**Background**

Space research groups try out driving, sampling and sensing on sand and rock yards long before anything flies. They need an Earth-running prototype of a lunar exploration rover: a battery-driven wheeled vehicle with a sensor mast, a manipulator arm and a sample container. The buyer is an integrator who fits it out for one customer's test yard, and later refits it with other instruments. We build off-road vehicles in small batches, and expect to sell three of these a year.

**Goals**

- Carry 275 kg (2,700 N) of the customer's equipment.
- Climb a 20° slope fully loaded, and hold there with the power off.
- Drive at 3.5 km/h off road and 10 km/h on level, firm ground.
- Keep every wheel on the ground with any one of them on a 150 mm rock.
- Clear 250 mm under the body and 150 mm everywhere else.
- Handle 5 kg at the arm's tool flange, at 800 mm reach, and pick up from the ground ahead.
- Take a push at the tool of 100 N upward or 120 N rearward.
- Lift the sample container off and set it back without hands.
- Give the main camera a view from at least 1.3 m.
- Work for two hours of mixed driving on a charge.

**Constraints**

- Empty mass 300 kg. With the arm left out, at most 1.7 m long, 2.0 m wide and 2.4 m high.
- Wheels without rubber or air, so that traction results carry over to the Moon.
- Blown sand and showers.
- 48 V supply. A stop button and a radio stop.
- Arm foot: four M8 on a 132 mm circle, two 8 mm dowels. Tool flange: ISO 9409-1-50-4-M6. Wheels: five M12 studs on 114.3 mm.
- A premium product, but three a year can't pay for moulds or press tools. Our deburring tumbler takes nothing longer than 300 mm.

The designer's answer:

**What the slope and the rock ask**

I first need a laden mass. Adding up the bodies gives about 343 kg empty, which is already over the brief, and 618 kg with the payload. On 20° that pulls 618 × 9.81 × sin 20° = 2,070 N. A yard has steeper lips, so I size brakes and structure for 25°, where it pulls 2,560 N.

For the rock I compare three undercarriages. A rigid frame lifts a wheel at once. Separate springs of about 10 N/mm, soft enough to follow the rock, would sink 68 mm as the payload comes on (2,700 N over four wheels), and that comes out of the ground clearance. So I put two wheels on a rocker at each side, 860 mm apart, and couple the rockers by a bar across the rear: as one tips forward, the other tips back. A 150 mm rock tilts one rocker 10° against the other, so each turns 5° from the body. The stops stand at 15°.

The bar's pin sits on an actuator that shifts it 20 mm either way, to trim the body's pitch. With horns 145 mm long this uses up 7.9° and leaves 7.1°, still enough.

Steered wheels would add actuators and knuckles to a rover that is too heavy already. I steer by skidding, and make the track wide (1,380 mm) for the short wheelbase. With friction of 0.5, turning on the spot needs 0.5 × 6,060 × 0.43 / 1.38 = 940 N at each side.

**One motor a side**

On rough ground one wheel may have all the grip of its side. Four separate motors would each have to be sized for that. One motor with a chain to each wheel sends the torque where the grip is.

Each side has a 1.5 kW, 48 V motor. Through 40:1 it gives 175 N m at the gearbox, and through the 15:32 chains 373 N m at the wheels. The two sides push with 2,490 N continuously and 3,700 N at the peak of 260 N m. Speed is 3,000 / 40 × 15/32 = 35 rpm, or 4 km/h. One fixed ratio fast enough for 10 km/h would leave about 1,000 N, half of what the slope asks. Hence a two-speed stage: its direct gear gives 12 km/h and 825 N, and the computer allows it only on slopes under 5°.

The spring-applied brake sits on the wheels' side of that stage, so it holds in either gear and between them: 16 N m × 13.3 × 32/15 / 0.3 m, twice, is 3,030 N. If one chain carries the whole peak, it pulls 260 / 0.038 = 6.8 kN, against a breaking load of about 22 kN for 10B-1. Fatigue and wear are still to be worked out from the maker's ratings.

The chains run in a case milled from 6061 plate, closed by a 10 mm 7075 cover and a sealing cord. Each axle is 42CrMo4, on two 35 mm tapered bearings 105 mm apart. A front wheel at 2,500 N loads the outer one with 2,500 × 174 / 105 = 4.1 kN.

The rocker hangs on a hollow 60 mm pivot in two ball bearings, 92 mm apart. The wheels stand well outside it: 3,030 N at 269 mm from the outer bearing is 815 N m, which puts 65 MPa into the 60/48 mm section.

**Metal wheels that give**

A rigid metal wheel passes every stone to the bearings. I lay 30 leaf springs across two rims on each wheel, and each spring carries one tread plate on either side. A stone near the end of a plate under a laden front wheel bends the 44 × 6 mm leaf by 1,750 N × 102 mm / 264 mm³ = 680 MPa. Going down 25° the wheel carries 2,500 N, which makes it 960. Tempered 42CrMo4 yields at 1,350 MPa; the spring's fatigue life has yet to be calculated. Wire ropes keep the plates in line, and I don't count on them to carry.

**Body and mast**

The body is a U, open to the front, so that the arm can stand on a deck 322 mm up and reach the ground. The side beams are 100 × 200 × 3 mm box section. Their size comes from what goes inside, an 80 × 172 mm battery behind each pivot. Three 40 × 60 × 3 mm rails lie across them. Even the whole 2,700 N in the middle of one 650 mm span gives 439 N m, or 48 MPa. Beams and rails are TIG-welded 6061. The pivot cartridges are finished on the lathe and screwed in afterwards, so welding can't pull their bearing seats out of line.

The mast's two legs stand at the rear and lean 25° forward, which brings the crossbar over the pivots and leaves the middle free for the electronics box. The stays have rows of pin holes, so the lean can be changed. Sensors sit on clamps, because the integrator will move them.

**The arm and its hand-over**

The tool has to meet the ground at any heading and the container at a fixed one, so I use six axes. Two joint sizes cover them, each with a frameless motor, a 101:1 strain-wave gear, a brake and a driver board. Stretched out, the links ask about 65 N m of the shoulder by my estimate, and 5 kg at 0.94 m adds 46 N m. The large joint is rated at 115 N m and peaks at 150.

I limit the arm to 80 W from the battery. With a full load at full reach the shoulder therefore slows to about 15°/s. Five loose wires run from board to board through the hollow joints, and software limits the travel.

A gripper would need a handle on every tool, and a separate connector for power and data. I use a magnet that a small motor turns on and off between two pole shoes, with guide pins for side force and contacts for power and data. A second switched magnet, of 400 N, holds the container on the rover.

**Making three a year**

Without moulds or press tools, plates and sheets are laser cut and bent, round parts turned, and tubes sawn. Only the arm's housings and elbow are sand cast, since they join two bores at right angles in a thin shell. Each needs one core. The arm's caps and the stereo camera's housing are printed in nylon. Pieces too long for the tumbler get their edges chamfered on the router or filed. Motors, gearboxes, wheel brakes, chains, bearings, cameras and most electronics are bought; the boards in the arm are our own.

**Putting it together and keeping it going**

The chassis is welded first, then the batteries slide in from the rear and the deck from the front. Each rocker's drive is built up on the bench and screwed to its cover from outside. Box, arm, container and mast follow, and the wheels come last. With the wheel off, a port in the case lets a chain be oiled. Its lid carries the tension roller off centre, and is turned in 30° steps to set it. Motor cables have a slack loop at the pivot. The stop circuit cuts drive torque and the wheel brakes' supply at once, and the contactors and the arm's supply half a second later.

**Check against the brief**

- Payload 275 kg: missed until heavy equipment has its fixing points. Strength is met on the rails, 48 MPa with all of it in the middle of one, against a yield of about 105 for 6061 beside a weld. With all of it far forward, on the deck, strength and balance downhill are to be tested. So placed, or on the front rail, it could tip the rover forward when the brakes close. The electronics box covers most of the front and middle rails, so fixing points for heavy equipment must be on the rear rail, and further forward only for what a tipping sum allows. That sum must cover climbing too, and whether 275 kg finds room is to be checked.
- 20° slope: holding is met, 3,030 N against 2,070. Climbing is met on firm ground, 2,490 N before chain losses against 2,070, if the wheels grip with tan 20° = 0.36; I assume 0.5 there. In sand that resists with more than about 0.06 of the weight the motors run above their rating, and how long they stand it is to be tested, as is the grip.
- Speed: met straight ahead, 4 and 12 km/h. Steering in the fast gear isn't shown with the full load: turning on the spot asks 940 N a side, and the peak there is 3,700 / 2 / 3 = 617 N. Which bends it can take must be worked out; for tighter ones it has to stop and shift down, or needs stronger motors.
- Rock of 150 mm: met, also at both ends of the trim.
- Clearance: met under the rockers, 190 mm. Under the body it is 284 mm with the trim in its middle, but missed at the trim's end, where the front comes down to about 180 mm. So the computer lets the rover drive only with the trim within 5 mm of its middle: 5 / 145 × 780 = 27 mm lower at the front leaves 257 mm. That meets the need on the move, but with only 2° of levelling.
- Arm, 5 kg at 800 mm: not shown yet. It takes about 65 + 39 = 104 of 115 N m, and 111 at full stretch, slowly. That is too close for an estimate, so the links' 65 N m must be worked out from the model's masses. With the load at the coupling's far end, full stretch goes slightly above that rating. The coupling's own weight counts in the 5 kg. Reaching the ground ahead: met, with the shoulder 411 mm up. Picking up from it: met only for things that carry the magnet's mating half. For loose rock and sand it is missed with the coupling alone. We therefore supply a scoop with that half, within the 5 kg together with its fill and the coupling. Whether the magnet holds it while it digs is to be tested.
- Push at the tool: missed in the worst attitude. 120 N at 256 mm from the first wrist axis is 31 N m, and the wrist peaks at 28. The wrist holds continuously while the force passes within 150 mm of its axes. At full stretch the base and shoulder joints go above their rating too. Before such a push the arm controller therefore stops the arm and closes its brakes, which slip at 0.45 × 101 = 45 N m in the wrist and 162 N m in the large joints. At full stretch 120 N at 1.07 m is 128 N m, and with the arm's weight the shoulder needs up to √(128² + 65²) = 144 N m. The brakes' friction is assumed, so we measure their slip before delivery.
- Container hand-over: to be tested, above all the magnet's grip.
- Camera height: met, 1.51 m.
- Two hours: to be tested. The 3.5 kWh allow 1.7 kW on average.
- Mass 300 kg: missed, about 343 kg. I see no cheap way to shed 43 kg: can the buyer accept it?
- Size: met, 1.51 m long, 1.74 m wide over the mast's cameras, 2.13 m high.
- Wheels without rubber or air, 48 V, stop button and the three bolt patterns: met. Radio stop: met, the receiver is aboard and is bought with its hand transmitter.
- Sand and rain: to be tested.
- Cost: not costed.

Two weak spots remain. In forward drive the front chains pull on the strand that their tension rollers bear on, so those rollers will wear first. The links' pins on the rocker horns are held at one side only. Before delivery we load each with 6 kN, half of the trim actuator's peak.

The model that follows doesn't have the fixing points for heavy equipment or the scoop yet. To do next:

1. Tipping sum and fixing points: no release without them.
2. The buyer's answer on mass: no release before it.
3. The scoop and its digging test, the pins' proof load and the slip of the arm's brakes: by delivery.
4. The sums for steering in the fast gear, the arm's links, and the life of chains and tread springs: before release.

design.py (build123d, millimetres) builds the pieces and their assembly, and ends with product, the parts list, where each made piece names the folder of its shop programs. Its other words: bodies: what moves as one, the first standing still; joins: how the copies of a body hold; joints: a tree, each at 0 in the pose drawn; stops: copies that meet at the end of a range; loops: pins that close a linkage; couples: gears, screws, belts and cables; rolls: how it runs on the floor; cables: drawn only; order: each copy with the way it comes from, and how far; show: about six seconds of the product at work; along: threaded on before the wire is fixed; carries: the load of its use; yearly: how many are made in a year; spec: the ratings, loads, sizes and flows of such a product; drives: what moves each axis; tools: tool points with their payload. Part 1 of 6:

FILE: design.py
"""Lunar analogue rover: skid-steered U chassis on two coupled rockers, sensor mast, sample cage and six-axis arm.

x points to the rover's left, y to its rear, z up. The rocker pivots lie at y = 0.
"""

from collections import defaultdict
from dataclasses import dataclass
from functools import cache
from math import acos, asin, atan2, cos, degrees, hypot, pi, radians, sin, sqrt, tan

from build123d import *


# ---- Standard parts. Screws are stainless A4-80; each has a lock nut, or goes in with thread locker.
CLEAR = {3: 3.4, 4: 4.5, 5: 5.5, 6: 6.6, 8: 9, 10: 11, 12: 13}
PITCH = {3: 0.5, 4: 0.7, 5: 0.8, 6: 1, 8: 1.25, 10: 1.5, 12: 1.75}
CAP_HEAD = {3: 5.5, 4: 7, 5: 8.5, 6: 10, 8: 13, 12: 18}
BUTTON_HEAD = {3: (5.7, 1.65), 4: (7.6, 2.2), 5: (9.5, 2.75), 6: (10.5, 3.3), 8: (14, 4.4)}
SUNK_HEAD = 2.24  # ISO 10642, in diameters
NUT = {5: (8, 4.7, 6.2), 6: (10, 5.2, 7), 8: (13, 6.8, 9.2), 12: (18, 10.8, 14.4)}  # across flats, hexagon, overall
THIN_NUT = {8: (13, 4), 12: (18, 6), 16: (20, 4), 22: (27, 4)}
RIVET_NUT_D, RIVET_NUT_L, CLINCH_D, GLAND_L = 9, 12, 5.4, {12: 22, 16: 25, 20: 28}
BEARING = {"6012": (60, 95, 18), "30207": (35, 72, 18), "6802": (15, 24, 5), "6804": (20, 32, 7), "MR128": (8, 12, 3.5)}  # seats k5 on shafts, N7 in aluminium
KEY_W, KEY_H, KEY_DEPTH, KEY_L, KEY_CORNER = 10, 8, 5, 36, 0.5  # DIN 6885 A
ROD_END = {8: (24, 12, 9, 16, 42), 12: (32, 16, 12, 22.2, 54)}  # head, ball width, head width, ball, shank
SLIP, LEAD_IN, PIN_HOLE = 0.04, 0.5, 12.2  # play of a located fit; chamfer of seats and spigots; hole for an M12 screw in shear
PIN_FLOAT = 1
EDGE_BREAK = 0.3  # chamfer on the cut edges of pieces that are too large to tumble; it is left out of their solids
GASKET_T, GASKET_GAP = 1.5, 1.2  # rubber sheet, free and squeezed

# ---- Chassis
BEAM_W, BEAM_H, BEAM_WALL, BEAM_X, BEAM_Z = 100, 200, 3, 375, 387
FRONT, REAR = -700, 700
BEAM_IN, BEAM_OUT, BEAM_TOP = BEAM_X - BEAM_W / 2, BEAM_X + BEAM_W / 2, BEAM_Z + BEAM_H / 2
CROSS_Y, CROSS_WALL = 520, 4  # closed end of the U
CAP_T, CAP_SCREW_Z, CAP_SET_IN = 12, (-25, 25), 2
CAP_PULL = -55  # one of a cap's own screws goes in here to draw it
SLEEVE_D, SLEEVE_L, SLEEVE_PLAY, SLEEVE_FLANGE, SLEEVE_PCD = 118, 110, 0.1, (156, 5), 140  # bearing cartridge through each beam
SLEEVE_WAIST = (100, 22, 88)  # between the beam's walls: diameter, from and to
DECK_T, DECK_TOP, DECK_FRONT, DECK_REAR = 8, 322, -698, -80
ARM_LEAD_Y, DECK_HOLE = (0, 200), 30  # ways of the arm's cable
LEDGER, LEDGER_FRONT, LEDGER_SCREWS = 20, -660, (-640, -460, -280, -100)
PROFILE, SLOT_W, SLOT_LIP, SLOT_ROOM, SLOT_DEPTH = 30, 8.2, 2.2, 16.4, 9  # slot 8 profile, 30 x 30
RAIL_SCREWS = (-200, 0, 200)
PAYLOAD_W, PAYLOAD_H, PAYLOAD_WALL, PAYLOAD_L, PAYLOAD_Y = 40, 60, 3, 780, (-320, 100, 240)  # two under the avionics box and one behind it
PACK, PACK_Y, PACK_LEAD_Y, PACK_LEAD_D, PACK_PLUG_L = (80, 590, 172), 361, 130, 22, 22  # battery inside each beam, behind the pivot, where it balances arm and deck
PACK_HANDLE = (16, 110, 24, 6)  # width, length, reach and thickness
PACK_Z = BEAM_TOP - BEAM_H + BEAM_WALL + PACK[2] / 2
PACK_HOLES = [(0, y, z) for y in (-275, 275) for z in (-35, 35)]
BRACKET_T, BRACKET_SCREWS, STAY_FOOT = 5, ((-675, 437), (-615, 437), (-615, 467)), (-572, 554)
INVERTER, INVERTER_AT = (150, 110, 55), ((190, -165), (-190, -165))
CONTACTOR_AT, FUSE_AT, FUSE_EARS = ((60, -290), (-60, -290)), (-200, 585), (-66, 66)  # the isolator stands on the cross beam and faces the rear
WORK_CAMERA_AT, WORK_TOE_IN, WORK_DIP = (255, -712), 30, 35  # bend of each camera's bracket, ahead of the deck's edge
WORK_BRACKET, WORK_FOOT, WORK_SEAT, WORK_SCREWS = (44, 3), 66, 34, (32, 56)

# ---- Rockers; Z is the distance from the rover's middle plane
WHEEL_D, HALF_BASE, SWING = 600, 430, 15
AXLE_Z = WHEEL_D / 2
PIVOT_UP, HORN = BEAM_Z - AXLE_Z, 145
MOTOR_UP = 119  # leaves a new chain of 80 links 0.5 mm of slack
COVER_Z, COVER_T, CASE_DEPTH, CASE_FLOOR, CASE_WALL = 445, 10, 60, 8, 16
CASE_Z = COVER_Z + COVER_T
CASE_OUT = CASE_Z + CASE_DEPTH
CASE_END_R, CASE_HUMP_R, TOW_EYE = 110, 74, (585, -88)
CASE_STEP, CASE_FLANGE_T = 11.5, 10  # the wall stands back from the flange that takes the screws
COVER_POCKET, COVER_POCKET_R, COVER_POCKET_END = 7, 90, (240, 36)  # inside, from each axle toward the pivot
CASE_SCREW_IN, CORD_IN, CORD_D, CORD_GROOVE = 6, 12.5, 2.5, (3, 2)  # from the case's outside to its screws and its sealing cord
STOP_LEG, STOP_T, STOP_W, STOP_OUT, STOP_SCREWS, BUMPER_D, BUMPER_L = 50, 10, 60, 26, ((-20, 38), (20, 38)), 30, 25
PIVOT_FLANGE_D, PIVOT_PCD, PIVOT_PILOT, PIVOT_BORE, PIVOT_NUT_T = 108, 86, 56, 48, 11
PIVOT_WAIST, PIVOT_LAND = 59, 4  # between the bearings' seats, and how far each seat runs on under the spacer
PIVOT_SPACER, PIVOT_COLLAR = (68, 60.3), (85, 6)  # outside and bore; its collar's diameter and width
HOUSING_FLANGE_D, HOUSING_PCD, HOUSING_PILOT, HOUSING_PLAY, HOUSING_END = 134, 112, 88, 0.1, 643
HOUSING_WAIST = (76, 550, 606)  # between its bearings: diameter, from and to
OUTER_BEARING_Z, SEAL_D, SEAL_W, AXLE_END_D, AXLE_HEX = 612, 45, 8, 34, 30
SPROCKET_PLAY = 0.2  # across the flats, in the bought sprocket's hexagon
CHAIN_PITCH, ROLLER_D, CHAIN_PLATE, SMALL_TEETH, LARGE_TEETH = 15.875, 10.16, 14.7, 15, 32  # ISO 606 10B-1
SPROCKET_Z, SPROCKET_L, TOOTH_W, TOOTH_IN = 462.5, 40, 9, 4
WASHER_D, WASHER_T, HUB_WASHER = 44, 6, (50, 10)
TENSIONER_D, TENSIONER_L, TENSIONER_THROW, TENSIONER_AT, TENSIONER_PIN, TENSIONER_SEAT, TENSIONER_THREAD = 50, 47.5, 36, 235, 28, 4, 27
TENSIONER_HEAD, TENSIONER_PLAY = (34, 3), 0.5
PORT_D, PORT_PCD, PORT_FLANGE, PORT_SCREWS, PORT_GRIP = 124, 138, (152, 6), 6, 40  # service port at each chain
CASE_DOWEL = (5, 16, 9)  # diameter, length and depth in the case
GEARBOX_D, GEARBOX_L, GEARBOX_PCD, GEARBOX_PILOT, GEARBOX_SHAFT, GEARBOX_RATIO = 110, 60, 85, 62, 32, 40 / 3
BRAKE_L, BRAKE_DISC = 26, (84, 6)  # on the wheels' side of the shift
SHIFT_L, SHIFT_RATIO, SHIFTER = 38, 3, (36, 30)  # the two-speed stage and its actuator
MOTOR_D, MOTOR_L, MOTOR_SHAFT, MOTOR_BOLTS, MOTOR_PILOT = 98, 96, 14, 92, 95
DRIVE_FLANGE, MOTOR_FLANGE_T, DRIVE_PILOT_L, DRIVE_SHAFT_IN = 112, 10, 3, 18  # the square flange that all four units share
HOOD_R, HOOD_TAIL, HOOD_DEPTH, HOOD_WALL, HOOD_FLOOR, HOOD_BORE, HOOD_LID_T = 50, 108, 61, 9, 6, 24, 3
HOOD_RIB, HOOD_BLEND, HOOD_SCREW_X = 4, 10, (0, 38, 76)  # a rib stands out behind each screw of the lid
HOOD_GLANDS, HOOD_PCD, ENCODER_PCD = {20: 58, 12: 86}, 66, 44  # screw circles
TERMINALS, TERMINALS_X, PHASE_R, PHASE_ANGLES = (46, 44, 30), 73, 44, (-24, 12, 24)

# ---- Wheels
WHEEL_X, SPOKE_T, SPIDER_T, SPOKES, TREADS = 690, 8, 20, 5, 30
STUD_PCD, SPIGOT_D, HUB_D, HUB_FLANGE_T, HUB_Z = 114.3, 76, 146, 14, 645  # five-stud car pattern
STUD_WASHER = (24, 13, 2.5)  # ISO 7089
RIM_R, RIM_DEPTH, NAVE_R, FORK_R, TRUNK_W, BRANCH_W, SPOKE_SCREWS = 258, 26, 76, 136, 30, 16, (84, 128)
RIM_TOOTH = 3.5  # stands between two springs, and takes their drive force
RIM_SCREW_Y, RIM_SCREW_DOWN, RIM_TAB = 11, 11, (36, 18, 3)  # two screws and their tab under each spring, on both faces
RIM_HOLE, ANCHOR_R, ANCHOR_TOP, ANCHOR_GAP = 6.1, 7, 14, 1  # close holes for those screws, and the block between the rims
SPRING_T, SPRING_R, SPRING_PAD, SPRING_KNEE, SPRING_TIP = 6, 18, 28, 52, 128
SPRING_W, SPRING_TIP_W, SPRING_TAPER = 44, 16, 74
ROPE_D, ROPE_PINCH, ROPES, ROPE_CLAMP = 2.5, 0.25, {"Inner rope": 104.5, "Outer rope": 111.5}, (35, 15, 5)
TREAD_T, TREAD_R, TREAD_L, TREAD_FLOOR, CLEAT, CLEAT_ANGLE = 1.2, 4.8, 128, 42, 11, 60
TREAD_NECK, TREAD_KNEE, TAB_D, TAB_ANGLE, CROWN = 20, 141, 28, 65, 6
TREAD_GAP, TREAD_UP, STAGGER, TREAD_RIVETS, RIVET_D = 2, 29.16, 15.2, (98, 118), 5
TREAD_HOLES = ((68, -9), (68, 9), (82, 0))
WHEEL_PHASE = (176.2, 27.8)  # a spoke of the front and of the rear wheel

# ---- Differential linkage
SPACER_L, LINK_D, BAR_Y, BAR_T, BAR_MID_R, BAR_END_R = 8.5, 20, 350, 8, 30, 14
LINK_X, LINK_Z = COVER_Z - SPACER_L - ROD_END[12][1] / 2, BEAM_Z + HORN
BAR_GAP, BAR_SLEEVE_D = ROD_END[12][1], 20
TRIM_STROKE, TRIM_CASE, TRIM_SCREWS = 20, (110, 190, 70), [(x, y) for x in (-66, 66) for y in (-70, 0, 70)]
ROD_SET_BACK = {8: 26, 12: 34}  # from a ball's centre to the end of its rod
LINK_L = BAR_Y - 2 * ROD_SET_BACK[12]

# ---- Avionics box
BOX_X, BOX_Y, BOX_W, BOX_D, BOX_H, BOX_T = 90, -103, 590, 496, 388, 2
BOX_Z = BEAM_TOP + PAYLOAD_H
BOX_SCREWS_X, LID_SKIRT, LID_SCREW_DOWN = (-175, 350), 22, 13
LID_PLAY, LID_GAP, LID_FOAM_T, LID_FOAM_W = 0.5, 4, 6, 10
LID_SCREWS_X, LID_SCREWS_Y = (-260, 0, 260), (-200, 200)
BUTTONS, LARGE_BUTTON, ROTARY = ((-74, 308), (-32, 308)), (54, 298), (54, 221)  # along and up the left face
LAMPS = {"blue": ((8, 308), (-74, 259), (-32, 259), (8, 259), (-74, 160)), "green": ((-74, 210),), "amber": ((-32, 210),), "red": ((8, 210),)}
GUARD_Y, GUARD_W, GUARD_WING, GUARD_OUT, GUARD_Z, GUARD_H, VENT_D, VENT_PITCH = -208, 44, 90, 15, 207, 280, 24, 56
GUARD_SCREWS = [(GUARD_Y + GUARD_W / 2 + GUARD_WING - 12, GUARD_Z + z) for z in (-120, 0, 120)]
# Threads for cable clips and payload electronics, each shut by its screw: along and up the wall
SPARE_THREADS = {"front": ((-270, 344), (-20, 344), (230, 344), (-67, 245), (-73, 153), (-58, 169), (37, 111), (169, 90)), "left": ((133, 342), (164, 223), (200, 209))}
# Units on the floor of the box: size and place
FLOOR_UNITS = {"Computer": ((230, 170, 80), (-130, 70)), "Arm controller": ((200, 160, 110), (130, 70)), "Inertial unit": ((60, 60, 40), (0, -110)),
               "Safety relay": ((160, 60, 100), (-125, -95)), "Service relay": ((66, 66, 60), (-250, -95)), "Panel module": ((160, 60, 40), (160, -105))}
# Units on the inside of its front wall: size, and place across and up
WALL_UNITS = {"Converter 24 V": ((160, 100, 38), (-160, 270)), "Converter 12 V": ((160, 100, 38), (-160, 120)), "Ethernet switch": ((160, 100, 38), (150, 270))}
FLOOR_GLANDS = [(x, -175) for x in range(-240, 161, 50)] + [(x, -40) for x in range(-160, -39, 40)]
REAR_GLANDS, REAR_GLAND_UP, BOX_GLAND = (-230, -90, 110, 150, 190, 230, -50), 250, 16
SOCKET_D, SOCKET_H = 14, 8  # keyed sockets on the electrical units
SOCKETS = {"Inverter": (7, 1), "Contactor": (3, 1), "Computer": (4, 2), "Arm controller": (5, 1), "Inertial unit": (2, 1), "Safety relay": (7, 2), "Service relay": (3, 1),
           "Panel module": (6, 2), "Converter 24 V": (7, 1), "Converter 12 V": (4, 1), "Ethernet switch": (5, 2)}
ROUTER, ROUTER_AT, ROUTER_HOLE = (300, 232, 55), (108, -12), 30  # way of its leads

# ---- Mast; places on the legs are measured down from the crossbar
TUBE_D, TUBE_WALL, BAR_L, MAST_Z, LEAN, LEG_X, LEG_PIN, LEG_END, COPE_BACK = 55, 3, 1660, 1592, 25, 397.5, 1155, 1180, 10
FOOT_T, FOOT_PLAY, FOOT_FROM, FOOT_TO, LIFT_EYE = 5, 0.8, -42, 80, (58, 30)
LEG_BUSH_D, LEG_BUSH_L = 20, 61
GUSSET, GUSSET_T, LUG_T, LUG_DOWN, LUG_OUT = ((180, 200), (130, 135)), 5, 6, 82, 46
STAY_X = LEG_X + LUG_T / 2 + ROD_END[12][1] / 2
STAY_TUBE_D, STAY_WALL, STAY_TUBE_L, STAY_ROD_D, STAY_ROD_L, STAY_HOLES, STAY_PITCH, STAY_PLUG_L = 25, 2, 885, 20, 580, 25, 22, 30
STAY_COLLAR, STAY_PIN_UP = (38, 20), 12
STAY_ROD_HOLES, STAY_ROD_EVERY = 5, 4  # the rod has a hole at every fourth of the tube's
CLAMP_W, CLAMP_FLAT, CLAMP_EAR, CLAMP_SPAN, CLAMP_GAP, CLAMP_BOLT, CLAMP_MOUNT = 20, 40, 14, 42, 0.5, 35, 14
END_CLAMP_X, ANTENNA_X, ANTENNA_PLATE, PLATE_T = 778, 802, (100, 70), 5
POST_LOW, POST_HIGH, POST_HEX, ANTENNA = (22, 195), (25, 250), (25, 60, 95), (96, 48)
DOME_D, DOME_H, BUBBLE_D, DOME_SCREW = 132, 40, 88, 45
BOOM_W, BOOM_T, BOOM_SIDE, BOOM_FRONT, BOOM_REAR, BOOM_CLAMP_X, NOSE_ANGLE, NOSE_L, NOSE_DOME = 124, 3, 50, -335, 35, 36, 55, 85, 35
BOOM_START, BOOM_BEND, BOOM_Z = BOOM_FRONT + 12, 4, MAST_Z + CLAMP_FLAT  # front end of its sides; inside radius; underside
PTZ_Y, PTZ_D, PTZ_H, PTZ_BUBBLE, PTZ_DROP, PTZ_SCREWS = -172, 200, 98, 142, 122, [(x, y) for x in (-35, 35) for y in (-30, 50)]
LIDAR, LIDAR_Y, LIDAR_UP, LIDAR_FOOT, LIDAR_FOOT_Y, LIDAR_SCREWS = (156, 160, 200), -303, 92, (96, 84), -272, ((-30, -295), (30, -295))
EAR_Y, EAR_UP, EAR_ANGLE, EAR_REACH, STRUT_D = -290, 28, 40, 38, 14
STRUT_CLAMP, STRUT_TURN, STRUT_EYE, STOP_EYE = 240, 35, 75, (46, -42)
STEREO_X, STEREO_SPAN, STEREO_TILT, STEREO_POST, STEREO_POST_Y = 450, 350, 30, (18, 55), 50
STEREO_BODY, STEREO_FRONT, STEREO_BASE, STEREO_EAR_T, LENS_D = (308, 72, 50), -46, 240, 10, 38
BLUE, BLUE_OUT, BLUE_CLAMPS, BLUE_STAND_OFF, BLUE_SCREWS, BLUE_BRACKET = (92, 150, 245), 42, (520, 800), 30, (32, 62), (-22, 74)
RADIO_CLAMP, RADIO, RADIO_OUT = 975, (66, 180, 32), 54
WHIP_X, WHIP_L = 515, 200
BAR_CABLE, LEG_CABLE = 20, 40  # how far round each tube its cables lie, from the rear
STRAPS_BAR, STRAPS_LEG, RADIO_STRAP, POST_STRAP = (160, 455, 685), (130, 440), 900, 288
JUNCTION, JUNCTION_Y, JUNCTION_ROWS = (104, 80, 54), -68, (18, 42)  # its sockets stand clear of the boom's screws, with room for fingers

# ---- Sample cage
CAGE_AT, CAGE_R, CAGE_RIBS, CAGE_T, CAGE_BAND, CAGE_TURN = (230, -508, 662), 150, 12, 5, 10, 20
UPPER_HOOP_UP, TRAY_DOWN, POLE_D, POLE_H, POLE_UP = 88, 80, 110, 18, 125
CRADLE_T, CRADLE_SCREWS, CRADLE_POST_X, DOCK_D, DOCK_PCD = 6, ((375, -535), (375, -481)), 174, 84, 70
RAIL_POST = (-284, PAYLOAD_Y[0])

# ---- Arm
ARM_AT, ARM_POSE = (-105, -600, DECK_TOP), (90, 9.5, -19, -44, 90, -90)
SHOULDER_UP, UPPER_ARM, FOREARM, WRIST_OFFSET, WRIST_STEP, FLANGE_OUT = 89.2, 425, 392.3, 109.2, 94.7, 82.3
BASE_D, BASE_PCD, BASE_FOOT_T, BASE_DOWEL = 149, 132, 10, 8  # four M8 and two dowels
TOOL_D, TOOL_PCD, TOOL_RECESS, TOOL_DOWEL = 63, 50, 31.5, 6  # ISO 9409-1-50-4-M6


@dataclass(frozen=True)
class Module:
    """One size of arm joint. z runs from its output face to its cap; the side branch points along x."""

    name: str
    barrel: float
    branch: float
    branch_up: float
    branch_out: float
    rim_up: float
    cap_up: float
    torque: tuple  # rated and peak, N m
    tube: tuple  # outside and wall of the arm tube that it carries
    socket: tuple  # bore and depth
    port: float
    screw: int
    gear: tuple  # outside, length, output
    gear_pcd: float
    gear_screw: int
    gear_count: int
    output_pcd: float
    output_count: int
    web_up: float
    bearing: str
    stator: tuple  # outside, bore, length
    plate_up: float
    plate_pcd: float


LARGE = Module("Large", 116, 108, 65, 70.9, 115, 137, (115, 150), (85, 3), (98, 12), 40, 4, (100, 30, 78), 89, 30, 12, 68, 12, 46, "6804", (76, 44, 28), 80, 92)
SMALL = Module("Small", 78, 74, 48, 46.7, 81, 104, (18, 28), (75, 2.5), (64, 10), 24, 3, (68, 18, 50), 59, 16, 6, 42, 8, 31, "6802", (50, 30, 16), 52, 59)
SEAM, RIM_SLANT, HOUSING_WALL, HOUSING_BLEND, CAP_WALL, COLLAR_L, COLLAR_LAP = 5, 10, 3.5, 4, 2.5, 14, 25
ROTOR_BORE, SHAFT_FLAT, WIRE_TUBE, ARM_RATIO, PLATE_THICK = 11, 0.8, (10, 2), 101, 6
WAVE_PLAY = 0.1  # comes off the flats that drive the wave generator; the round between them centres it
TUBE_BEARING, TUBE_FLOAT = "MR128", 1  # centres the wire tube in the rotor shaft, under the output encoder; play to the tube's shoulder
CAP_GAP, CAP_FOAM_T = 2, 3
SOLENOID, SOLENOID_R, STAR_R, STAR_T, STAR_UP = (12, 11), 18, 21, 2, 12  # brake
FRICTION_RING, BRAKE_SPRING, CIRCLIP, CIRCLIP_GROOVE = (23, 1.5), (22, 15.5, 2), (18.6, 14.3, 1), 1.1  # the star's slip clutch
BOARD_D, BOARD_T, BOARD_UP, BOARD_HOLE, STANDOFF_R, BOARD_NOTCH_R = 66, 1.6, 20, 13, 28, 31
RING, RING_HUB, RING_GAP, RING_CHIP_R, RING_TIGHT = (30, 2), (18, 4), 1.3, 11.24, 0.04  # encoder discs, 0.4 from their chips
BOARD_PLUGS = {"in": (17, 20), "out": (-25, 0), "motor": (0, -21.5), "brake": (-20, 16.5)}  # all face the cap
ELBOW_DROP = LARGE.branch_out + WRIST_STEP - WRIST_OFFSET
ELBOW_OUT, ELBOW_THROAT, ELBOW_WALL = 68, 3, 7
ADAPTER, TOOL_DISC, TOOL_BOLTS, COUPLING, BAND_T, TOOL_NOSE, COUPLING_SCREWS = (76, 14), (88, 12), 66, (50, 96), 6, (45, 28), 34
MAGNET, MAGNET_ROOM, TOOL_MOTOR, MOTOR_ROOM, SHOE, SHOE_R = (18, 24), 24, (25, 52), 40, (20, 10), 3
GUIDE_PIN, GUIDE_X, GUIDE_PLAY, GUIDE_MOUTH, CAGE_COUPLING, CAGE_COUPLING_PCD = (6, 32), 17, 0.1, 10, (60, 10), 46
TOOL_BOARD_D, TOOL_BOARD_PCD, TOOL_PLUGS = 38, 30, {"bus": (12, 0), "motor": (0, 0), "jack": (-12, 0)}


# ======== Drawing aids
UP, DOWN, FLIP = Vector(0, 0, 1), Vector(0, 0, -1), Rot(180, 0, 0)
ON_FLOOR = (Align.CENTER, Align.CENTER, Align.MIN)


def polar(r, angle, z=0):
    return Vector(r * cos(radians(angle)), r * sin(radians(angle)), z)


def circle_of(pcd, count, start=0, z=0):
    return [Pos(polar(pcd / 2, start + 360 * k / count, z)) for k in range(count)]


def aim(at, way, x=None):
    """A place at a point, with its z along way."""
    return Plane(Vector(at), x_dir=x, z_dir=Vector(way)).location


def round_about(r, count, start=0, z=0):
    """Places on a cylinder that face outward, with x along its axis."""
    return [aim(polar(r, a, z), polar(1, a), UP) for a in (start + 360 * k / count for k in range(count))]


def outline(points, bevel=False):
    """A face through corners (x, y); a third number rounds that corner, or chamfers it if bevel is set."""
    edges, ends = [], []
    for before, here, after in zip([points[-1], *points], points, [*points[1:], points[0]]):
        p, size = Vector(here[:2]), here[2] if len(here) > 2 else 0
        u, v = (Vector(before[:2]) - p).normalized(), (Vector(after[:2]) - p).normalized()
        half = acos(max(-1, min(1, u.dot(v)))) / 2
        back = size if bevel or not size else size / tan(half)
        a, b = p + u * back, p + v * back
        if size:
            edges.append(Edge.make_line(a, b) if bevel else Edge.make_three_point_arc(a, p + (u + v).normalized() * (size / sin(half) - size), b))
        ends.append((a, b))
    edges += [Edge.make_line(b, a) for (_, b), (a, _) in zip(ends, [*ends[1:], ends[0]]) if (a - b).length > 1e-6]
    face = Face(Wire.combine(edges)[0])
    return face if face.normal_at().Z > 0 else -face


def section(*points):
    """The half section of a round piece: corners (diameter, z) or (diameter, z, chamfer)."""
    return Plane.XZ * outline([(d / 2, *rest) for d, *rest in points], bevel=True)


def hull(*circles):
    """A face drawn tight round circles (x, y, r), which are given anticlockwise."""
    sides = [degrees(atan2(b[1] - a[1], b[0] - a[0]) - acos((a[2] - b[2]) / hypot(b[0] - a[0], b[1] - a[1]))) for a, b in zip(circles, [*circles[1:], circles[0]])]
    edges = []
    for k, (x, y, r) in enumerate(circles):
        after, start, sweep_ = circles[(k + 1) % len(circles)], sides[k - 1], (sides[k] - sides[k - 1]) % 360
        arc = [Vector(x, y) + polar(r, start + sweep_ * f) for f in (0, 0.5, 1)]
        edges += [Edge.make_three_point_arc(*arc), Edge.make_line(arc[2], Vector(after[:2]) + polar(after[2], sides[k]))]
    return Face(Wire(edges))


def pin_slot(d):
    """For a dowel that only keeps a piece from turning: it fits across, and floats along x."""
    return hull(*[(s * PIN_FLOAT / 2, 0, (d + SLIP) / 2) for s in (-1, 1)])


def folded(points, t, r):
    """The section of a bent sheet: one face runs through points, and the metal lies to the left of it."""
    ways = [(Vector(b) - Vector(a)).normalized() for a, b in zip(points, points[1:])]
    near, far = [], []
    for p, u, v in zip(points, [ways[0], *ways], [*ways, ways[-1]]):
        q, turn = Vector(p) + UP.cross(u + v) * (t / (1 + u.dot(v))), u.cross(v).Z
        radii = (0, 0) if abs(turn) < 1e-9 else (r + t, r) if turn > 0 else (r, r + t)
        near.append((*p, radii[0]))
        far.append((q.X, q.Y, radii[1]))
    return outline(near + far[::-1])


def step(p, length, angle):
    return (p[0] + length * cos(radians(angle)), p[1] + length * sin(radians(angle)))


@cache
def cutter(*points):
    return Solid.revolve(section((0, 0), *points), 360, Axis.Z)


def drill(d, depth):
    """A flat-ended or through hole, down from each of the current places."""
    add(cutter((d, 0), (d, -depth), (0, -depth)), mode=Mode.SUBTRACT)


def tap(m, depth):
    """A blind thread, with its pilot hole three pitches deeper."""
    core, end = round(m - PITCH[m] + 0.001, 1), depth + 3 * PITCH[m]
    add(cutter((m, 0), (m, -depth), (core, -depth), (core, -end), (0, -end - 0.3 * core)), mode=Mode.SUBTRACT)


def sink(m, depth):
    """A countersunk clearance hole for an ISO 10642 screw."""
    head = SUNK_HEAD * m
    add(cutter((head + 2, 0), (CLEAR[m], (CLEAR[m] - head) / 2 - 1), (CLEAR[m], -depth - 1), (0, -depth - 1)).moved(Pos(0, 0, 1)), mode=Mode.SUBTRACT)


def rod(d, z0, z1, mode=Mode.ADD):
    """A cylinder along z."""
    add(Solid.make_cylinder(d / 2, abs(z1 - z0), Plane.XY.offset(min(z0, z1))), mode=mode)


def slab(w, d, z0, z1, r=0, mode=Mode.ADD):
    """A block about z, with its upright edges rounded."""
    face = outline([(x * w / 2, y * d / 2, r) for x, y in ((-1, -1), (1, -1), (1, 1), (-1, 1))])
    add(Solid.extrude(Pos(0, 0, z0) * face, UP * (z1 - z0)), mode=mode)


def keyseat(d, z):
    """A closed DIN 6885 keyseat on the +x side of a shaft."""
    ends = (KEY_L - KEY_W) / 2
    with BuildPart(mode=Mode.PRIVATE) as seat:
        extrude(Plane.YZ.offset(d / 2 - KEY_DEPTH) * hull((0, z - ends, KEY_W / 2), (0, z + ends, KEY_W / 2)), KEY_DEPTH + 1, dir=(1, 0, 0))
        fillet(seat.edges().group_by(Axis.X)[0], KEY_CORNER)
    add(seat.part, mode=Mode.SUBTRACT)


def keyway_top(d):
    return d / 2 + KEY_H - KEY_DEPTH + 0.3


def keyed_bore(d, z0, z1):
    rod(d, z0, z1, Mode.SUBTRACT)
    with Locations((keyway_top(d) / 2, 0)):
        slab(keyway_top(d), KEY_W, z0, z1, mode=Mode.SUBTRACT)


def ring(outside, inside, z0, z1):
    with BuildPart() as p:
        revolve(section((inside, z0), (outside, z0), (outside, z1), (inside, z1)), Axis.Z)
    return p.part


def waist(d, z0, z1):
    """A length that is turned down between two shoulders."""
    add(Solid.revolve(section((d, z0), (2 * d, z0), (2 * d, z1), (d, z1)), 360, Axis.Z), mode=Mode.SUBTRACT)


def diagonal(size, inset=12):
    """The two tapped holes under a bought unit."""
    return [(s * (size[0] / 2 - inset), s * (size[1] / 2 - inset)) for s in (-1, 1)]


# ======== Standard parts
@cache
def make_cap_screw(m, length):
    with BuildPart() as p:
        revolve(section((0, -length), (m, -length, 0.1 * m), (m, 0), (CAP_HEAD[m], 0), (CAP_HEAD[m], m, 0.1 * m), (0, m)), Axis.Z)
        with BuildSketch(Plane.XY.offset(m)):
            RegularPolygon(0.4 * m, 6, major_radius=False)
        extrude(amount=-0.55 * m, mode=Mode.SUBTRACT)
    return p.part


@cache
def make_button_screw(m, length):
    head, high = BUTTON_HEAD[m]
    with BuildPart() as p:
        revolve(section((0, -length), (m, -length, 0.1 * m), (m, 0), (head, 0), (0.9 * head, 0.4 * high), (0.44 * head, high), (0, high)), Axis.Z)
    return p.part


@cache
def make_sunk_screw(m, length):
    with BuildPart() as p:
        revolve(section((0, -length), (m, -length, 0.1 * m), (m, (1 - SUNK_HEAD) * m / 2), (SUNK_HEAD * m, 0), (0, 0)), Axis.Z)
    return p.part


def six_flats(flats):
    return outline([tuple(polar(flats / sqrt(3), 60 * k))[:2] for k in range(6)])


def hexagon(flats, z0, z1, mode=Mode.ADD):
    extrude(Pos(0, 0, z0) * six_flats(flats), z1 - z0, dir=UP, mode=mode)


@cache
def make_hex_screw(m, length):
    with BuildPart() as p:
        revolve(section((0, -length), (m, -length, 0.1 * m), (m, 0), (0, 0)), Axis.Z)
        hexagon(NUT[m][0], 0, 0.625 * m)
    return p.part


@cache
def make_set_screw(m, length):
    with BuildPart() as p:
        revolve(section((0, -length), (m, -length, m / 6), (m, 0), (0, 0)), Axis.Z)
        hexagon(m / 2, -length / 2, 0, Mode.SUBTRACT)
    return p.part


@cache
def make_lock_nut(m):
    flats, high, overall = NUT[m]
    with BuildPart() as p:
        hexagon(flats, 0, high)
        rod(0.9 * flats, high, overall)
        rod(m, 0, overall, Mode.SUBTRACT)
    return p.part


@cache
def make_thin_nut(m):
    flats, high = THIN_NUT[m]
    with BuildPart() as p:
        hexagon(flats, 0, high)
        rod(m, 0, high, Mode.SUBTRACT)
    return p.part


@cache
def make_washer():
    return ring(*STUD_WASHER[:2], 0, STUD_WASHER[2])


@cache
def make_rivet_nut():
    return ring(RIVET_NUT_D, 6, -RIVET_NUT_L, 0)


@cache
def make_clinch_nut():
    with BuildPart() as p:
        revolve(section((4, -0.9), (CLINCH_D, -0.9), (CLINCH_D, 0), (7.9, 0), (7.9, 2), (4, 2)), Axis.Z)
    return p.part


@cache
def make_stud(m, length):
    with BuildPart() as p:
        rod(m, -length, 0)
    return p.part


@cache
def make_dowel(d, length):
    with BuildPart() as p:
        revolve(section((0, 0), (d, 0, 0.1 * d), (d, length, 0.1 * d), (0, length)), Axis.Z)
    return p.part


@cache
def make_inner_ring(name):
    bore, outside, width = BEARING[name]
    return ring(bore + 0.32 * (outside - bore), bore, 0, width)


@cache
def make_outer_ring(name):
    bore, outside, width = BEARING[name]
    return ring(outside, bore + 0.32 * (outside - bore) + 0.1, 0, width)


@cache
def make_key():
    """Lies along z, with the floor of its seat at x = 0."""
    with BuildPart() as p:
        with BuildSketch(Plane.YZ):
            SlotOverall(KEY_L, KEY_W, rotation=90)
        extrude(amount=KEY_H)
        chamfer(p.edges().group_by(Axis.X)[0], KEY_CORNER)
    return p.part


@cache
def make_rod_end(m):
    """ISO 12240-4 male rod end: the ball's axis is z, the shank points along x."""
    head, _, width, ball, shank = ROD_END[m]
    with BuildPart() as p:
        rod(head, -width / 2, width / 2)
        with Locations(aim((0, 0, 0), (1, 0, 0))):
            rod(m - 0.02, 0, head / 2 + 2)
            rod(m, head / 2 + 2, shank)
        Sphere(ball / 2 + 0.05, mode=Mode.SUBTRACT)
    return p.part


@cache
def make_rod_ball(m):
    _, width, _, ball, _ = ROD_END[m]
    with BuildPart() as p:
        Sphere(ball / 2)
        Box(ball + 1, ball + 1, width, mode=Mode.INTERSECT)
        rod(m + SLIP, -width, width, Mode.SUBTRACT)
    return p.part


@cache
def make_gland(m):
    dome, length = 1.125 * m + 3.2, GLAND_L[m]
    with BuildPart() as p:
        revolve(section((0, -8), (m, -8), (m, 5.5), (dome, 5.5), (dome, length - 5), (m, length), (0, length)), Axis.Z)
        hexagon(m + 3, 0, 3.5)
        rod(0.7 * m, -8, length, Mode.SUBTRACT)
    return p.part


@cache
def make_grommet():
    """For the deck, which lies above z = 0."""
    bore, lip = DECK_HOLE - 8, DECK_HOLE + 3
    with BuildPart() as p:
        revolve(section((bore, -3), (lip, -3), (lip, 0), (DECK_HOLE, 0), (DECK_HOLE, DECK_T), (lip, DECK_T), (lip, DECK_T + 3), (bore, DECK_T + 3)), Axis.Z)
    return p.part


def sockets(size, across, along):
    return [Pos((i + 0.5 - across / 2) * size[0] / across, (j + 0.5 - along / 2) * size[1] / along, size[2] + SOCKET_H) for j in range(along) for i in range(across)]


def unit(size, ribs=0, plugs=None):
    """The case of a bought unit, with two M5 holes underneath and its sockets on top."""
    w, d, h = size
    with BuildPart() as p:
        slab(w, d, 0, h, 4)
        if ribs:
            with Locations((0, 0, h)), GridLocations(w / (ribs + 1), 0, ribs, 1):
                Box(w / (ribs + 1) / 2, d, 12, mode=Mode.SUBTRACT)
        if plugs:
            with Locations(sockets(size, *plugs)):
                rod(SOCKET_D, -SOCKET_H - 7, 0)
        with Locations([Pos(at) * FLIP for at in diagonal(size)]):
            drill(5, 12)
    return p.part


# ======== Chassis
def box_tube(w, h, wall, z0, z1):
    slab(w, h, z0, z1)
    slab(w - 2 * wall, h - 2 * wall, z0, z1, mode=Mode.SUBTRACT)


def beam(side):
    """A side beam about its own middle line; side is 1 on the left."""
    outer = lambda y, z: aim((side * BEAM_W / 2, y, z), (side, 0, 0))
    inner = lambda y, z: aim((-side * BEAM_W / 2, y, z), (-side, 0, 0))
    with BuildPart() as p:
        with Locations(Rot(-90, 0, 0)):
            box_tube(BEAM_W, BEAM_H, BEAM_WALL, FRONT, REAR)
        with Locations(outer(0, 0)):
            drill(SLEEVE_D + SLEEVE_PLAY, BEAM_W)
        with Locations([outer(at.position.X, at.position.Y) for at in SLEEVE_SCREWS]):
            drill(RIVET_NUT_D, BEAM_WALL)
        with Locations([outer(y, z) for y in CAP_SCREW_Y for z in CAP_SCREW_Z]):
            drill(CLEAR[5], BEAM_W)
        with Locations([outer(y, z - BEAM_Z) for y, z in BRACKET_SCREWS]):
            drill(RIVET_NUT_D, BEAM_WALL)
        with Locations([inner(PACK_Y + y, PACK_Z - BEAM_Z + z) for _, y, z in PACK_HOLES]):
            drill(CLEAR[6], BEAM_WALL)
        with Locations(inner(PACK_LEAD_Y, PACK_Z - BEAM_Z)):
            drill(PACK_LEAD_D, BEAM_WALL)  # battery plug
        if side > 0:
            with Locations([(x - BEAM_X, y, BEAM_H / 2) for x, y in CRADLE_SCREWS]):
                drill(RIVET_NUT_D, BEAM_WALL)
    return p.part


SLEEVE_SCREWS = circle_of(SLEEVE_PCD, 6, 30)
FUSE_SCREWS = [(FUSE_AT[0] + x, FUSE_AT[1] - CROSS_Y) for x in FUSE_EARS]
CAP_SCREW_Y = (FRONT + CAP_SET_IN + CAP_T / 2, REAR - CAP_SET_IN - CAP_T / 2)


@cache
def make_left_beam():
    return beam(1)


@cache
def make_right_beam():
    return beam(-1)


@cache
def make_cross_beam():
    with BuildPart() as p:
        with Locations(Rot(0, 90, 0)):
            box_tube(BEAM_H, BEAM_H, CROSS_WALL, -BEAM_IN, BEAM_IN)
        with Locations([(x, y, BEAM_H / 2) for x, y in TRIM_SCREWS + FUSE_SCREWS]):
            drill(RIVET_NUT_D, CROSS_WALL)
    return p.part


CAP_SIZE = (BEAM_W - 2 * BEAM_WALL - 0.4, BEAM_H - 2 * BEAM_WALL - 0.4)


@cache
def make_beam_cap():
    with BuildPart() as p:
        slab(*CAP_SIZE, 0, CAP_T, 2)
        with Locations([aim((s * CAP_SIZE[0] / 2, y, CAP_T / 2), (s, 0, 0)) for s in (-1, 1) for y in CAP_SCREW_Z]):
            tap(5, 11)
        with Locations((0, CAP_PULL, CAP_T)):
            tap(5, 7)
    return p.part


SENSOR_PCD = (SLEEVE_D + BEARING["6012"][1]) / 2


@cache
def make_pivot_sleeve():
    """Finished on the lathe, and screwed into the chassis once that is welded."""
    (_, seat, width), (flange, t) = BEARING["6012"], SLEEVE_FLANGE
    with BuildPart() as p:
        revolve(section((seat, 0, LEAD_IN), (SLEEVE_D, 0, 1), (SLEEVE_D, SLEEVE_L - t), (flange, SLEEVE_L - t, LEAD_IN), (flange, SLEEVE_L, LEAD_IN), (seat, SLEEVE_L, LEAD_IN),
                        (seat, SLEEVE_L - width), (seat - 9, SLEEVE_L - width), (seat - 9, width), (seat, width)), Axis.Z)
        waist(*SLEEVE_WAIST)
        with Locations([at * FLIP for at in circle_of(SENSOR_PCD, 2)]):
            tap(4, 10)
        with Locations([at * Pos(0, 0, SLEEVE_L) for at in SLEEVE_SCREWS]):
            drill(CLEAR[6], t)
    return p.part


@cache
def make_ledger():
    with BuildPart() as p:
        with Locations((0, (LEDGER_FRONT + DECK_REAR) / 2)):
            slab(LEDGER, DECK_REAR - LEDGER_FRONT, -LEDGER / 2, LEDGER / 2)
        with Locations([(0, y, LEDGER / 2) for y in LEDGER_SCREWS]):
            drill(6, LEDGER)
    return p.part


@cache
def make_payload_rail():
    with BuildPart() as p:
        with Locations(Rot(0, 90, 0)):
            box_tube(PAYLOAD_H, PAYLOAD_W, PAYLOAD_WALL, -PAYLOAD_L / 2, PAYLOAD_L / 2)
        with Locations([(x, 0, PAYLOAD_H / 2) for x in BOX_SCREWS_X]):
            drill(RIVET_NUT_D, PAYLOAD_WALL)
        with Locations((RAIL_POST[0], 0, PAYLOAD_H / 2)):
            drill(CLEAR[8], PAYLOAD_H)
            drill(CAP_HEAD[8] + 2, PAYLOAD_WALL)  # the post's screw clamps the lower wall only
    return p.part


def profile_corners():
    """The outline of the slotted profile."""
    a, floor = PROFILE / 2, PROFILE / 2 - SLOT_DEPTH
    half = [(floor, 3.6), (floor + 4.6, SLOT_ROOM / 2), (a - SLOT_LIP, SLOT_ROOM / 2), (a - SLOT_LIP, SLOT_W / 2), (a, SLOT_W / 2)]
    side = [(x, -y) for x, y in half[::-1]] + half + [(a, a - 1), (a - 1, a)]
    return [turned for c, s in ((1, 0), (0, 1), (-1, 0), (0, -1)) for turned in [(x * c - y * s, x * s + y * c) for x, y in side]]


PROFILE_CORE, RAIL_L, POST_L, POST_THREAD = 6.8, 2 * BEAM_IN - 2, BEAM_TOP - DECK_TOP, 24


@cache
def make_deck_rail():
    with BuildPart() as p:
        extrude(outline(profile_corners()), RAIL_L / 2, both=True)
        rod(PROFILE_CORE, -BEAM_IN, BEAM_IN, Mode.SUBTRACT)
    return p.part


@cache
def make_deck_post():
    with BuildPart() as p:
        extrude(outline(profile_corners()), POST_L)
        rod(PROFILE_CORE, 0, POST_L, Mode.SUBTRACT)
        with Locations(FLIP, Pos(0, 0, POST_L)):
            drill(8, POST_THREAD)
    return p.part


@cache
def make_slot_nut():
    with BuildPart() as p:
        extrude(Plane.YZ * outline([(-7.5, 0), (-7.5, -2), (-3.5, -6), (3.5, -6), (7.5, -2), (7.5, 0)]), 10, both=True)
        drill(6, 6)
    return p.part


DECK_SCREWS = [(s * (BEAM_IN - LEDGER / 2), y) for s in (-1, 1) for y in LEDGER_SCREWS]
RAIL_Y = DECK_FRONT + PROFILE / 2
POSTS = ((CRADLE_POST_X, CAGE_AT[1]), RAIL_POST)
CONTACTOR, FUSE_BOX, WORK_CAMERA = (66, 66, 60), (110, 70, 60), (36, 44, 26)
DECK_UNITS = [("Inverter", INVERTER, Pos(at)) for at in INVERTER_AT] + [("Contactor", CONTACTOR, Pos(at)) for at in CONTACTOR_AT]
WORK_BRACKETS = [Pos(s * WORK_CAMERA_AT[0], WORK_CAMERA_AT[1]) * Rot(0, 0, -s * WORK_TOE_IN) for s in (1, -1)]
WORK_CAMERA_SEAT = Rot(WORK_DIP, 0, 0) * Pos(0, -WORK_SEAT, WORK_BRACKET[1])
ARM_SEAT = Pos(ARM_AT[:2])
ARM_DOWELS = [ARM_SEAT * at for at in circle_of(BASE_PCD, 2)]

@cache
def make_deck():
    with BuildPart() as p:
        with BuildSketch():
            with Locations((0, (DECK_FRONT + DECK_REAR) / 2)):
                RectangleRounded(RAIL_L, DECK_REAR - DECK_FRONT, 3)
            with Locations(*DECK_SCREWS, *[(x, RAIL_Y) for x in RAIL_SCREWS]):
                Circle(CLEAR[6] / 2, mode=Mode.SUBTRACT)
            with Locations(*POSTS):
                Circle(CLEAR[8] / 2, mode=Mode.SUBTRACT)
            with Locations([at * Pos(hole) for _, size, at in DECK_UNITS for hole in diagonal(size)]):
                Circle(6.6 / 2, mode=Mode.SUBTRACT)
            with Locations([at * Pos(0, y) for at in WORK_BRACKETS for y in WORK_SCREWS]):
                Circle(5 / 2, mode=Mode.SUBTRACT)
            with Locations([ARM_SEAT * at for at in circle_of(BASE_PCD, 4, 45)]):
                Circle(CLEAR[8] / 2, mode=Mode.SUBTRACT)
            with Locations(ARM_DOWELS[0]):
                Circle(BASE_DOWEL / 2, mode=Mode.SUBTRACT)
            add(ARM_DOWELS[1] * pin_slot(BASE_DOWEL), mode=Mode.SUBTRACT)  # one dowel places the arm's base, and the other clocks it
            with Locations([ARM_SEAT * Pos(0, y) for y in ARM_LEAD_Y]):
                Circle(DECK_HOLE / 2, mode=Mode.SUBTRACT)
        extrude(amount=DECK_T)
    return p.part


@cache
def make_stay_bracket():
    (y0, z0), (y1, _), _ = BRACKET_SCREWS
    with BuildPart() as p:
        with BuildSketch():
            add(hull((FRONT + 8, z0 - 12, 5), (y1 + 22, z0 - 12, 5), (*STAY_FOOT, 17), (FRONT + 8, BEAM_TOP - 12, 5)))
            add(outline([(y0 + 22, BEAM_TOP - 2, 3), (STAY_FOOT[0] - 8, BEAM_TOP - 2, 3), (STAY_FOOT[0] - 6, STAY_FOOT[1] - 18, 3)]), mode=Mode.SUBTRACT)
            with Locations(*BRACKET_SCREWS):
                Circle(CLEAR[6] / 2, mode=Mode.SUBTRACT)
            with Locations(STAY_FOOT):
                Circle(CLEAR[12] / 2, mode=Mode.SUBTRACT)
        extrude(amount=BRACKET_T)
    return p.part


@cache
def make_battery():
    """Lies against the beam's inner wall with its -x face."""
    (w, d, h), (wide, long, out, t) = PACK, PACK_HANDLE
    with BuildPart() as p:
        with Locations((w / 2, 0)):
            slab(w, d, -h / 2, h / 2, 3)
        with Locations(aim((w / 2, d / 2, 0), (0, 1, 0), (1, 0, 0))):
            slab(wide, long, 0, out, 2)
            slab(wide + 2, long - 2 * t, 0, out - t, mode=Mode.SUBTRACT)
        with Locations([aim(at, (-1, 0, 0)) for at in PACK_HOLES]):
            drill(6, 12)
        with Locations(aim(PACK_SOCKET, (-1, 0, 0))):
            drill(20, 12)
    return p.part


PACK_SOCKET = (0, PACK_LEAD_Y - PACK_Y, 0)


@cache
def make_battery_plug():
    """Screws into the pack through the beam's wall."""
    with BuildPart() as p:
        revolve(section((0, -BEAM_WALL - 10), (20, -BEAM_WALL - 10), (20, 0), (28, 0), (28, PACK_PLUG_L, 4), (0, PACK_PLUG_L)), Axis.Z)
    return p.part


@cache
def make_inverter():
    return unit(INVERTER, 9, SOCKETS["Inverter"])


@cache
def make_contactor():
    return unit(CONTACTOR, 0, SOCKETS["Contactor"])


FUSE_PORTS = [aim((k * FUSE_BOX[0] / 5, -FUSE_BOX[1] / 2 - SOCKET_H, SOCKET_D), (0, -1, 0)) for k in range(-2, 3)]
CAMERA_PORT = aim((0, WORK_CAMERA[1] / 2 + SOCKET_H, WORK_CAMERA[2] / 2), (0, 1, 0))


@cache
def make_fuse_box():
    """Its leads leave forward; the isolator's handle and the capped charging socket face the rear."""
    w, d, h = FUSE_BOX
    rear = lambda x: aim((x, d / 2, h / 2), (0, 1, 0), (1, 0, 0))
    with BuildPart() as p:
        slab(w, d, 0, h, 4)
        slab(2 * FUSE_EARS[1] + 20, 30, 0, 5, 4)
        with Locations([(x, 0, 5) for x in FUSE_EARS]):
            drill(CLEAR[6], 5)
        with Locations(FUSE_PORTS):
            rod(SOCKET_D, -SOCKET_H, 0)
        with Locations(rear(-w / 4)):
            rod(44, 0, 6)
            slab(10, 40, 6, 24, 3)
        with Locations(rear(w / 4)):
            rod(34, 0, 18)
    return p.part


@cache
def make_workspace_camera():
    case = unit(WORK_CAMERA)
    with BuildPart() as p:
        add(case)
        with Locations(aim((0, -WORK_CAMERA[1] / 2, WORK_CAMERA[2] / 2), (0, -1, 0))):
            rod(22, 0, 16)
        with Locations(CAMERA_PORT):
            rod(SOCKET_D, -SOCKET_H, 0)
    return p.part


@cache
def make_camera_bracket():
    """Lies on the deck and dips beyond its edge, so that the camera sees the ground under the arm."""
    w, t = WORK_BRACKET
    with BuildPart() as p:
        extrude(Plane.YZ * folded([step((0, 0), WORK_SEAT + WORK_CAMERA[1] / 2, 180 + WORK_DIP), (0, 0), (WORK_FOOT, 0)], t, 4), w / 2, both=True)
        with Locations([Pos(0, y, t) for y in WORK_SCREWS] + [WORK_CAMERA_SEAT * Pos(at) for at in diagonal(WORK_CAMERA)]):
            drill(CLEAR[5], t)
    return p.part


# ======== Rocker: x along the beam from the pivot, y up from the axles, z outward
AXLES, MOTOR_AT = ((-HALF_BASE, 0), (HALF_BASE, 0)), (0, MOTOR_UP)
SMALL_R, LARGE_R = (CHAIN_PITCH / 2 / sin(pi / n) for n in (SMALL_TEETH, LARGE_TEETH))
CHAIN_Z = (SPROCKET_Z + TOOTH_IN + TOOTH_W / 2, SPROCKET_Z + SPROCKET_L - TOOTH_IN - TOOTH_W / 2)
CHAIN_SLOPE = degrees(atan2(MOTOR_UP, HALF_BASE) + asin((LARGE_R - SMALL_R) / hypot(HALF_BASE, MOTOR_UP)))
# The lid of each service port carries a roller off centre, under the chain's lower strand; it is drawn at its lowest.
# Half a turn lifts the strand 72 and takes up 23 of chain, which is more than the link that is then taken out.
TENSIONER_XY = Vector(HALF_BASE, 0) + polar(LARGE_R + CHAIN_PLATE / 2 + TENSIONER_D / 2 - TENSIONER_THROW, 270 - CHAIN_SLOPE) + polar(TENSIONER_AT, 180 - CHAIN_SLOPE)
PORTS = [Pos(s * round(TENSIONER_XY.X, 2), round(TENSIONER_XY.Y, 2)) * Rot(0, 0, 270 - s * CHAIN_SLOPE) for s in (-1, 1)]
CASE_DOWELS = [(s * round(HALF_BASE * 6 / 7), CASE_SCREW_IN - CASE_END_R) for s in (-1, 1)]
# A buffer under each half of the rocker meets the beam at the end of the swing, under the beam's outer wall.
BUMPER_DOWN = PIVOT_UP + CASE_END_R - STOP_T - BUMPER_L
STOP_X = round((BUMPER_DOWN * cos(radians(SWING)) - BEAM_H / 2) / sin(radians(SWING)) - BUMPER_D / 2) + 1
STOPS = [Pos(s * STOP_X, -CASE_END_R) for s in (-1, 1)]


def case_outline(inset=0):
    return hull((*AXLES[0], CASE_END_R - inset), (*AXLES[1], CASE_END_R - inset), (*MOTOR_AT, CASE_HUMP_R - inset))


def cover_screws():
    """Evenly spaced along the case's wall, outside its sealing cord."""
    end, hump = CASE_END_R - CASE_SCREW_IN, CASE_HUMP_R - CASE_SCREW_IN
    lean = degrees(atan2(MOTOR_UP, HALF_BASE) - asin((end - hump) / hypot(HALF_BASE, MOTOR_UP)))
    a, b = Vector(MOTOR_AT) + polar(hump, 90 - lean), Vector(AXLES[1]) + polar(end, 90 - lean)
    half = [a + (b - a) * f for f in (0.12, 0.41, 0.7, 1)] + [Vector(AXLES[1]) + polar(end, t) for t in (22, -34)] + [Vector(HALF_BASE * k / 7, -end) for k in (1, 3, 5, 7)]
    return [(s * round(at.X, 1), round(at.Y, 1)) for s in (-1, 1) for at in half]


HOUSING_SCREWS = [Pos(axle) * at for axle in AXLES for at in circle_of(HOUSING_PCD, 6)]
GEARBOX_SCREWS = [Pos(MOTOR_AT) * at for at in circle_of(GEARBOX_PCD, 4, 45)]
PIVOT_SCREWS = circle_of(PIVOT_PCD, 6)


@cache
def make_rocker_case():
    """Comes off outward with its drive and axles, and leaves the cover on the pivot."""
    floor, (wide, deep) = CASE_DEPTH - CASE_FLOOR, CORD_GROOVE
    inside = Pos(0, 0, floor) * FLIP
    with BuildPart() as p:
        extrude(case_outline(), CASE_FLANGE_T, dir=UP)
        extrude(case_outline(CASE_STEP), CASE_DEPTH, dir=UP)
        extrude(case_outline(CASE_WALL), floor, dir=UP, mode=Mode.SUBTRACT)
        extrude(case_outline(CORD_IN - wide / 2) - case_outline(CORD_IN + wide / 2), deep, dir=UP, mode=Mode.SUBTRACT)
        with Locations([Pos(at) * inside for at in AXLES]):
            drill(HOUSING_PILOT, CASE_FLOOR)
        with Locations(Pos(MOTOR_AT) * inside):
            drill(GEARBOX_PILOT, CASE_FLOOR)
        with Locations([at * inside for at in HOUSING_SCREWS + GEARBOX_SCREWS]):
            sink(8, CASE_FLOOR)
        with Locations([port * inside for port in PORTS]):
            drill(PORT_D, CASE_FLOOR)
        with Locations([port * at * inside for port in PORTS for at in circle_of(PORT_PCD, PORT_SCREWS)]):
            drill(6, CASE_FLOOR)
        with Locations([Pos(at) * FLIP for at in CASE_DOWELS]):
            drill(CASE_DOWEL[0], CASE_FLANGE_T)
        with Locations([Pos(at) * FLIP for at in cover_screws()]):
            drill(CLEAR[6], CASE_FLANGE_T)
    return p.part


@cache
def make_case_cord():
    """Drawn free: the cover squeezes it by a fifth."""
    path = (Pos(0, 0, CORD_GROOVE[1] - CORD_D / 2) * case_outline(CORD_IN)).outer_wire()
    with BuildPart() as p:
        with BuildSketch(Plane(path @ 0, z_dir=path % 0)):
            Circle(CORD_D / 2)
        sweep(path=path)
    return p.part


def cover_pocket(side, inset=0):
    return hull(*[(side * x, y, COVER_POCKET_R - inset) for x, y in (COVER_POCKET_END, AXLES[1])])


@cache
def make_rocker_cover():
    """The inner wall of the rocker, with its horn and a tow eye at each end. It stays solid round the pivot, which bends it."""
    eye = (0, PIVOT_UP + HORN)
    with BuildPart() as p:
        with BuildSketch():
            add(case_outline())
            add(hull((-40, MOTOR_UP, 20), (40, MOTOR_UP, 20), (*eye, 18)))
            for s in (-1, 1):
                add(hull(*[(s * HALF_BASE, TOW_EYE[1], 21.9), (s * TOW_EYE[0], TOW_EYE[1], 21.9), (s * (HALF_BASE + 60), -20, 22)][::s]))
                with Locations((s * TOW_EYE[0], TOW_EYE[1])):
                    Circle(11, mode=Mode.SUBTRACT)
            with Locations(cover_screws()):
                Circle(6 / 2, mode=Mode.SUBTRACT)
            with Locations(CASE_DOWELS[0]):
                Circle(CASE_DOWEL[0] / 2, mode=Mode.SUBTRACT)
            add(Pos(CASE_DOWELS[1]) * pin_slot(CASE_DOWEL[0]), mode=Mode.SUBTRACT)  # one dowel places the case, and the other clocks it
            with Locations([stop * Pos(at) for stop in STOPS for at in STOP_SCREWS]):
                Circle(8 / 2, mode=Mode.SUBTRACT)
            with Locations(eye):
                Circle(PIN_HOLE / 2, mode=Mode.SUBTRACT)
            with Locations((0, PIVOT_UP)):
                Circle(PIVOT_PILOT / 2 + 0.15, mode=Mode.SUBTRACT)
        extrude(amount=COVER_T)
        for s in (-1, 1):
            extrude(Pos(0, 0, COVER_T) * cover_pocket(s), COVER_POCKET, dir=DOWN, mode=Mode.SUBTRACT)
        with Locations([Pos(0, PIVOT_UP, COVER_T) * at for at in PIVOT_SCREWS]):
            sink(8, COVER_T)
    return p.part


SLEEVE_Z = BEAM_X - SLEEVE_L / 2
PIVOT_END, PIVOT_RELIEF, PIVOT_RAMP = SLEEVE_Z - PIVOT_NUT_T - 2, (3, 4), 2
PIVOT_SPACER_Z, PIVOT_SPACER_L = SLEEVE_Z + BEARING["6012"][2], SLEEVE_L - 2 * BEARING["6012"][2]
PIVOT_WAIST_Z = (PIVOT_SPACER_Z + PIVOT_LAND, PIVOT_SPACER_Z + PIVOT_SPACER_L - PIVOT_LAND - PIVOT_RAMP)


@cache
def make_pivot_shaft():
    """Hollow; its inner end is threaded M60 x 2 for a KM12 locknut."""
    d, shoulder, flange = BEARING["6012"][0], SLEEVE_Z + SLEEVE_L, COVER_Z - 12
    root, a, b = d - PIVOT_RELIEF[0], SLEEVE_Z - PIVOT_RELIEF[1] / 2, SLEEVE_Z + PIVOT_RELIEF[1] / 2
    low, high = PIVOT_WAIST_Z
    with BuildPart() as p:
        revolve(section((PIVOT_BORE, PIVOT_END, LEAD_IN), (d, PIVOT_END, 1.5), (d, a), (root, a), (root, b), (d, b), (d, low), (PIVOT_WAIST, low), (PIVOT_WAIST, high), (d, high + PIVOT_RAMP),
                        (d, shoulder), (d + 9, shoulder), (d + 9, flange), (PIVOT_FLANGE_D, flange, LEAD_IN),
                        (PIVOT_FLANGE_D, COVER_Z, LEAD_IN), (PIVOT_PILOT, COVER_Z), (PIVOT_PILOT, CASE_Z - 1, LEAD_IN), (PIVOT_BORE, CASE_Z - 1, LEAD_IN)), Axis.Z)
        with Locations([Pos(0, 0, COVER_Z) * at for at in PIVOT_SCREWS]):
            drill(8, COVER_Z - flange)
    return p.part


@cache
def make_pivot_spacer():
    """Faced to the length between the sleeve's shoulders, so that the nut's pull and the press's push go from ring to ring and not through the balls.

    Its collar keeps it near the middle of the sleeve until the shaft is in.
    """
    (d, bore), (collar_d, w) = PIVOT_SPACER, PIVOT_COLLAR
    low, high = (PIVOT_SPACER_L - w) / 2, (PIVOT_SPACER_L + w) / 2
    with BuildPart() as p:
        revolve(section((bore, 0, LEAD_IN), (d, 0, LEAD_IN), (d, low), (collar_d, low, LEAD_IN), (collar_d, high, LEAD_IN), (d, high), (d, PIVOT_SPACER_L, LEAD_IN), (bore, PIVOT_SPACER_L, LEAD_IN)), Axis.Z)
    return p.part
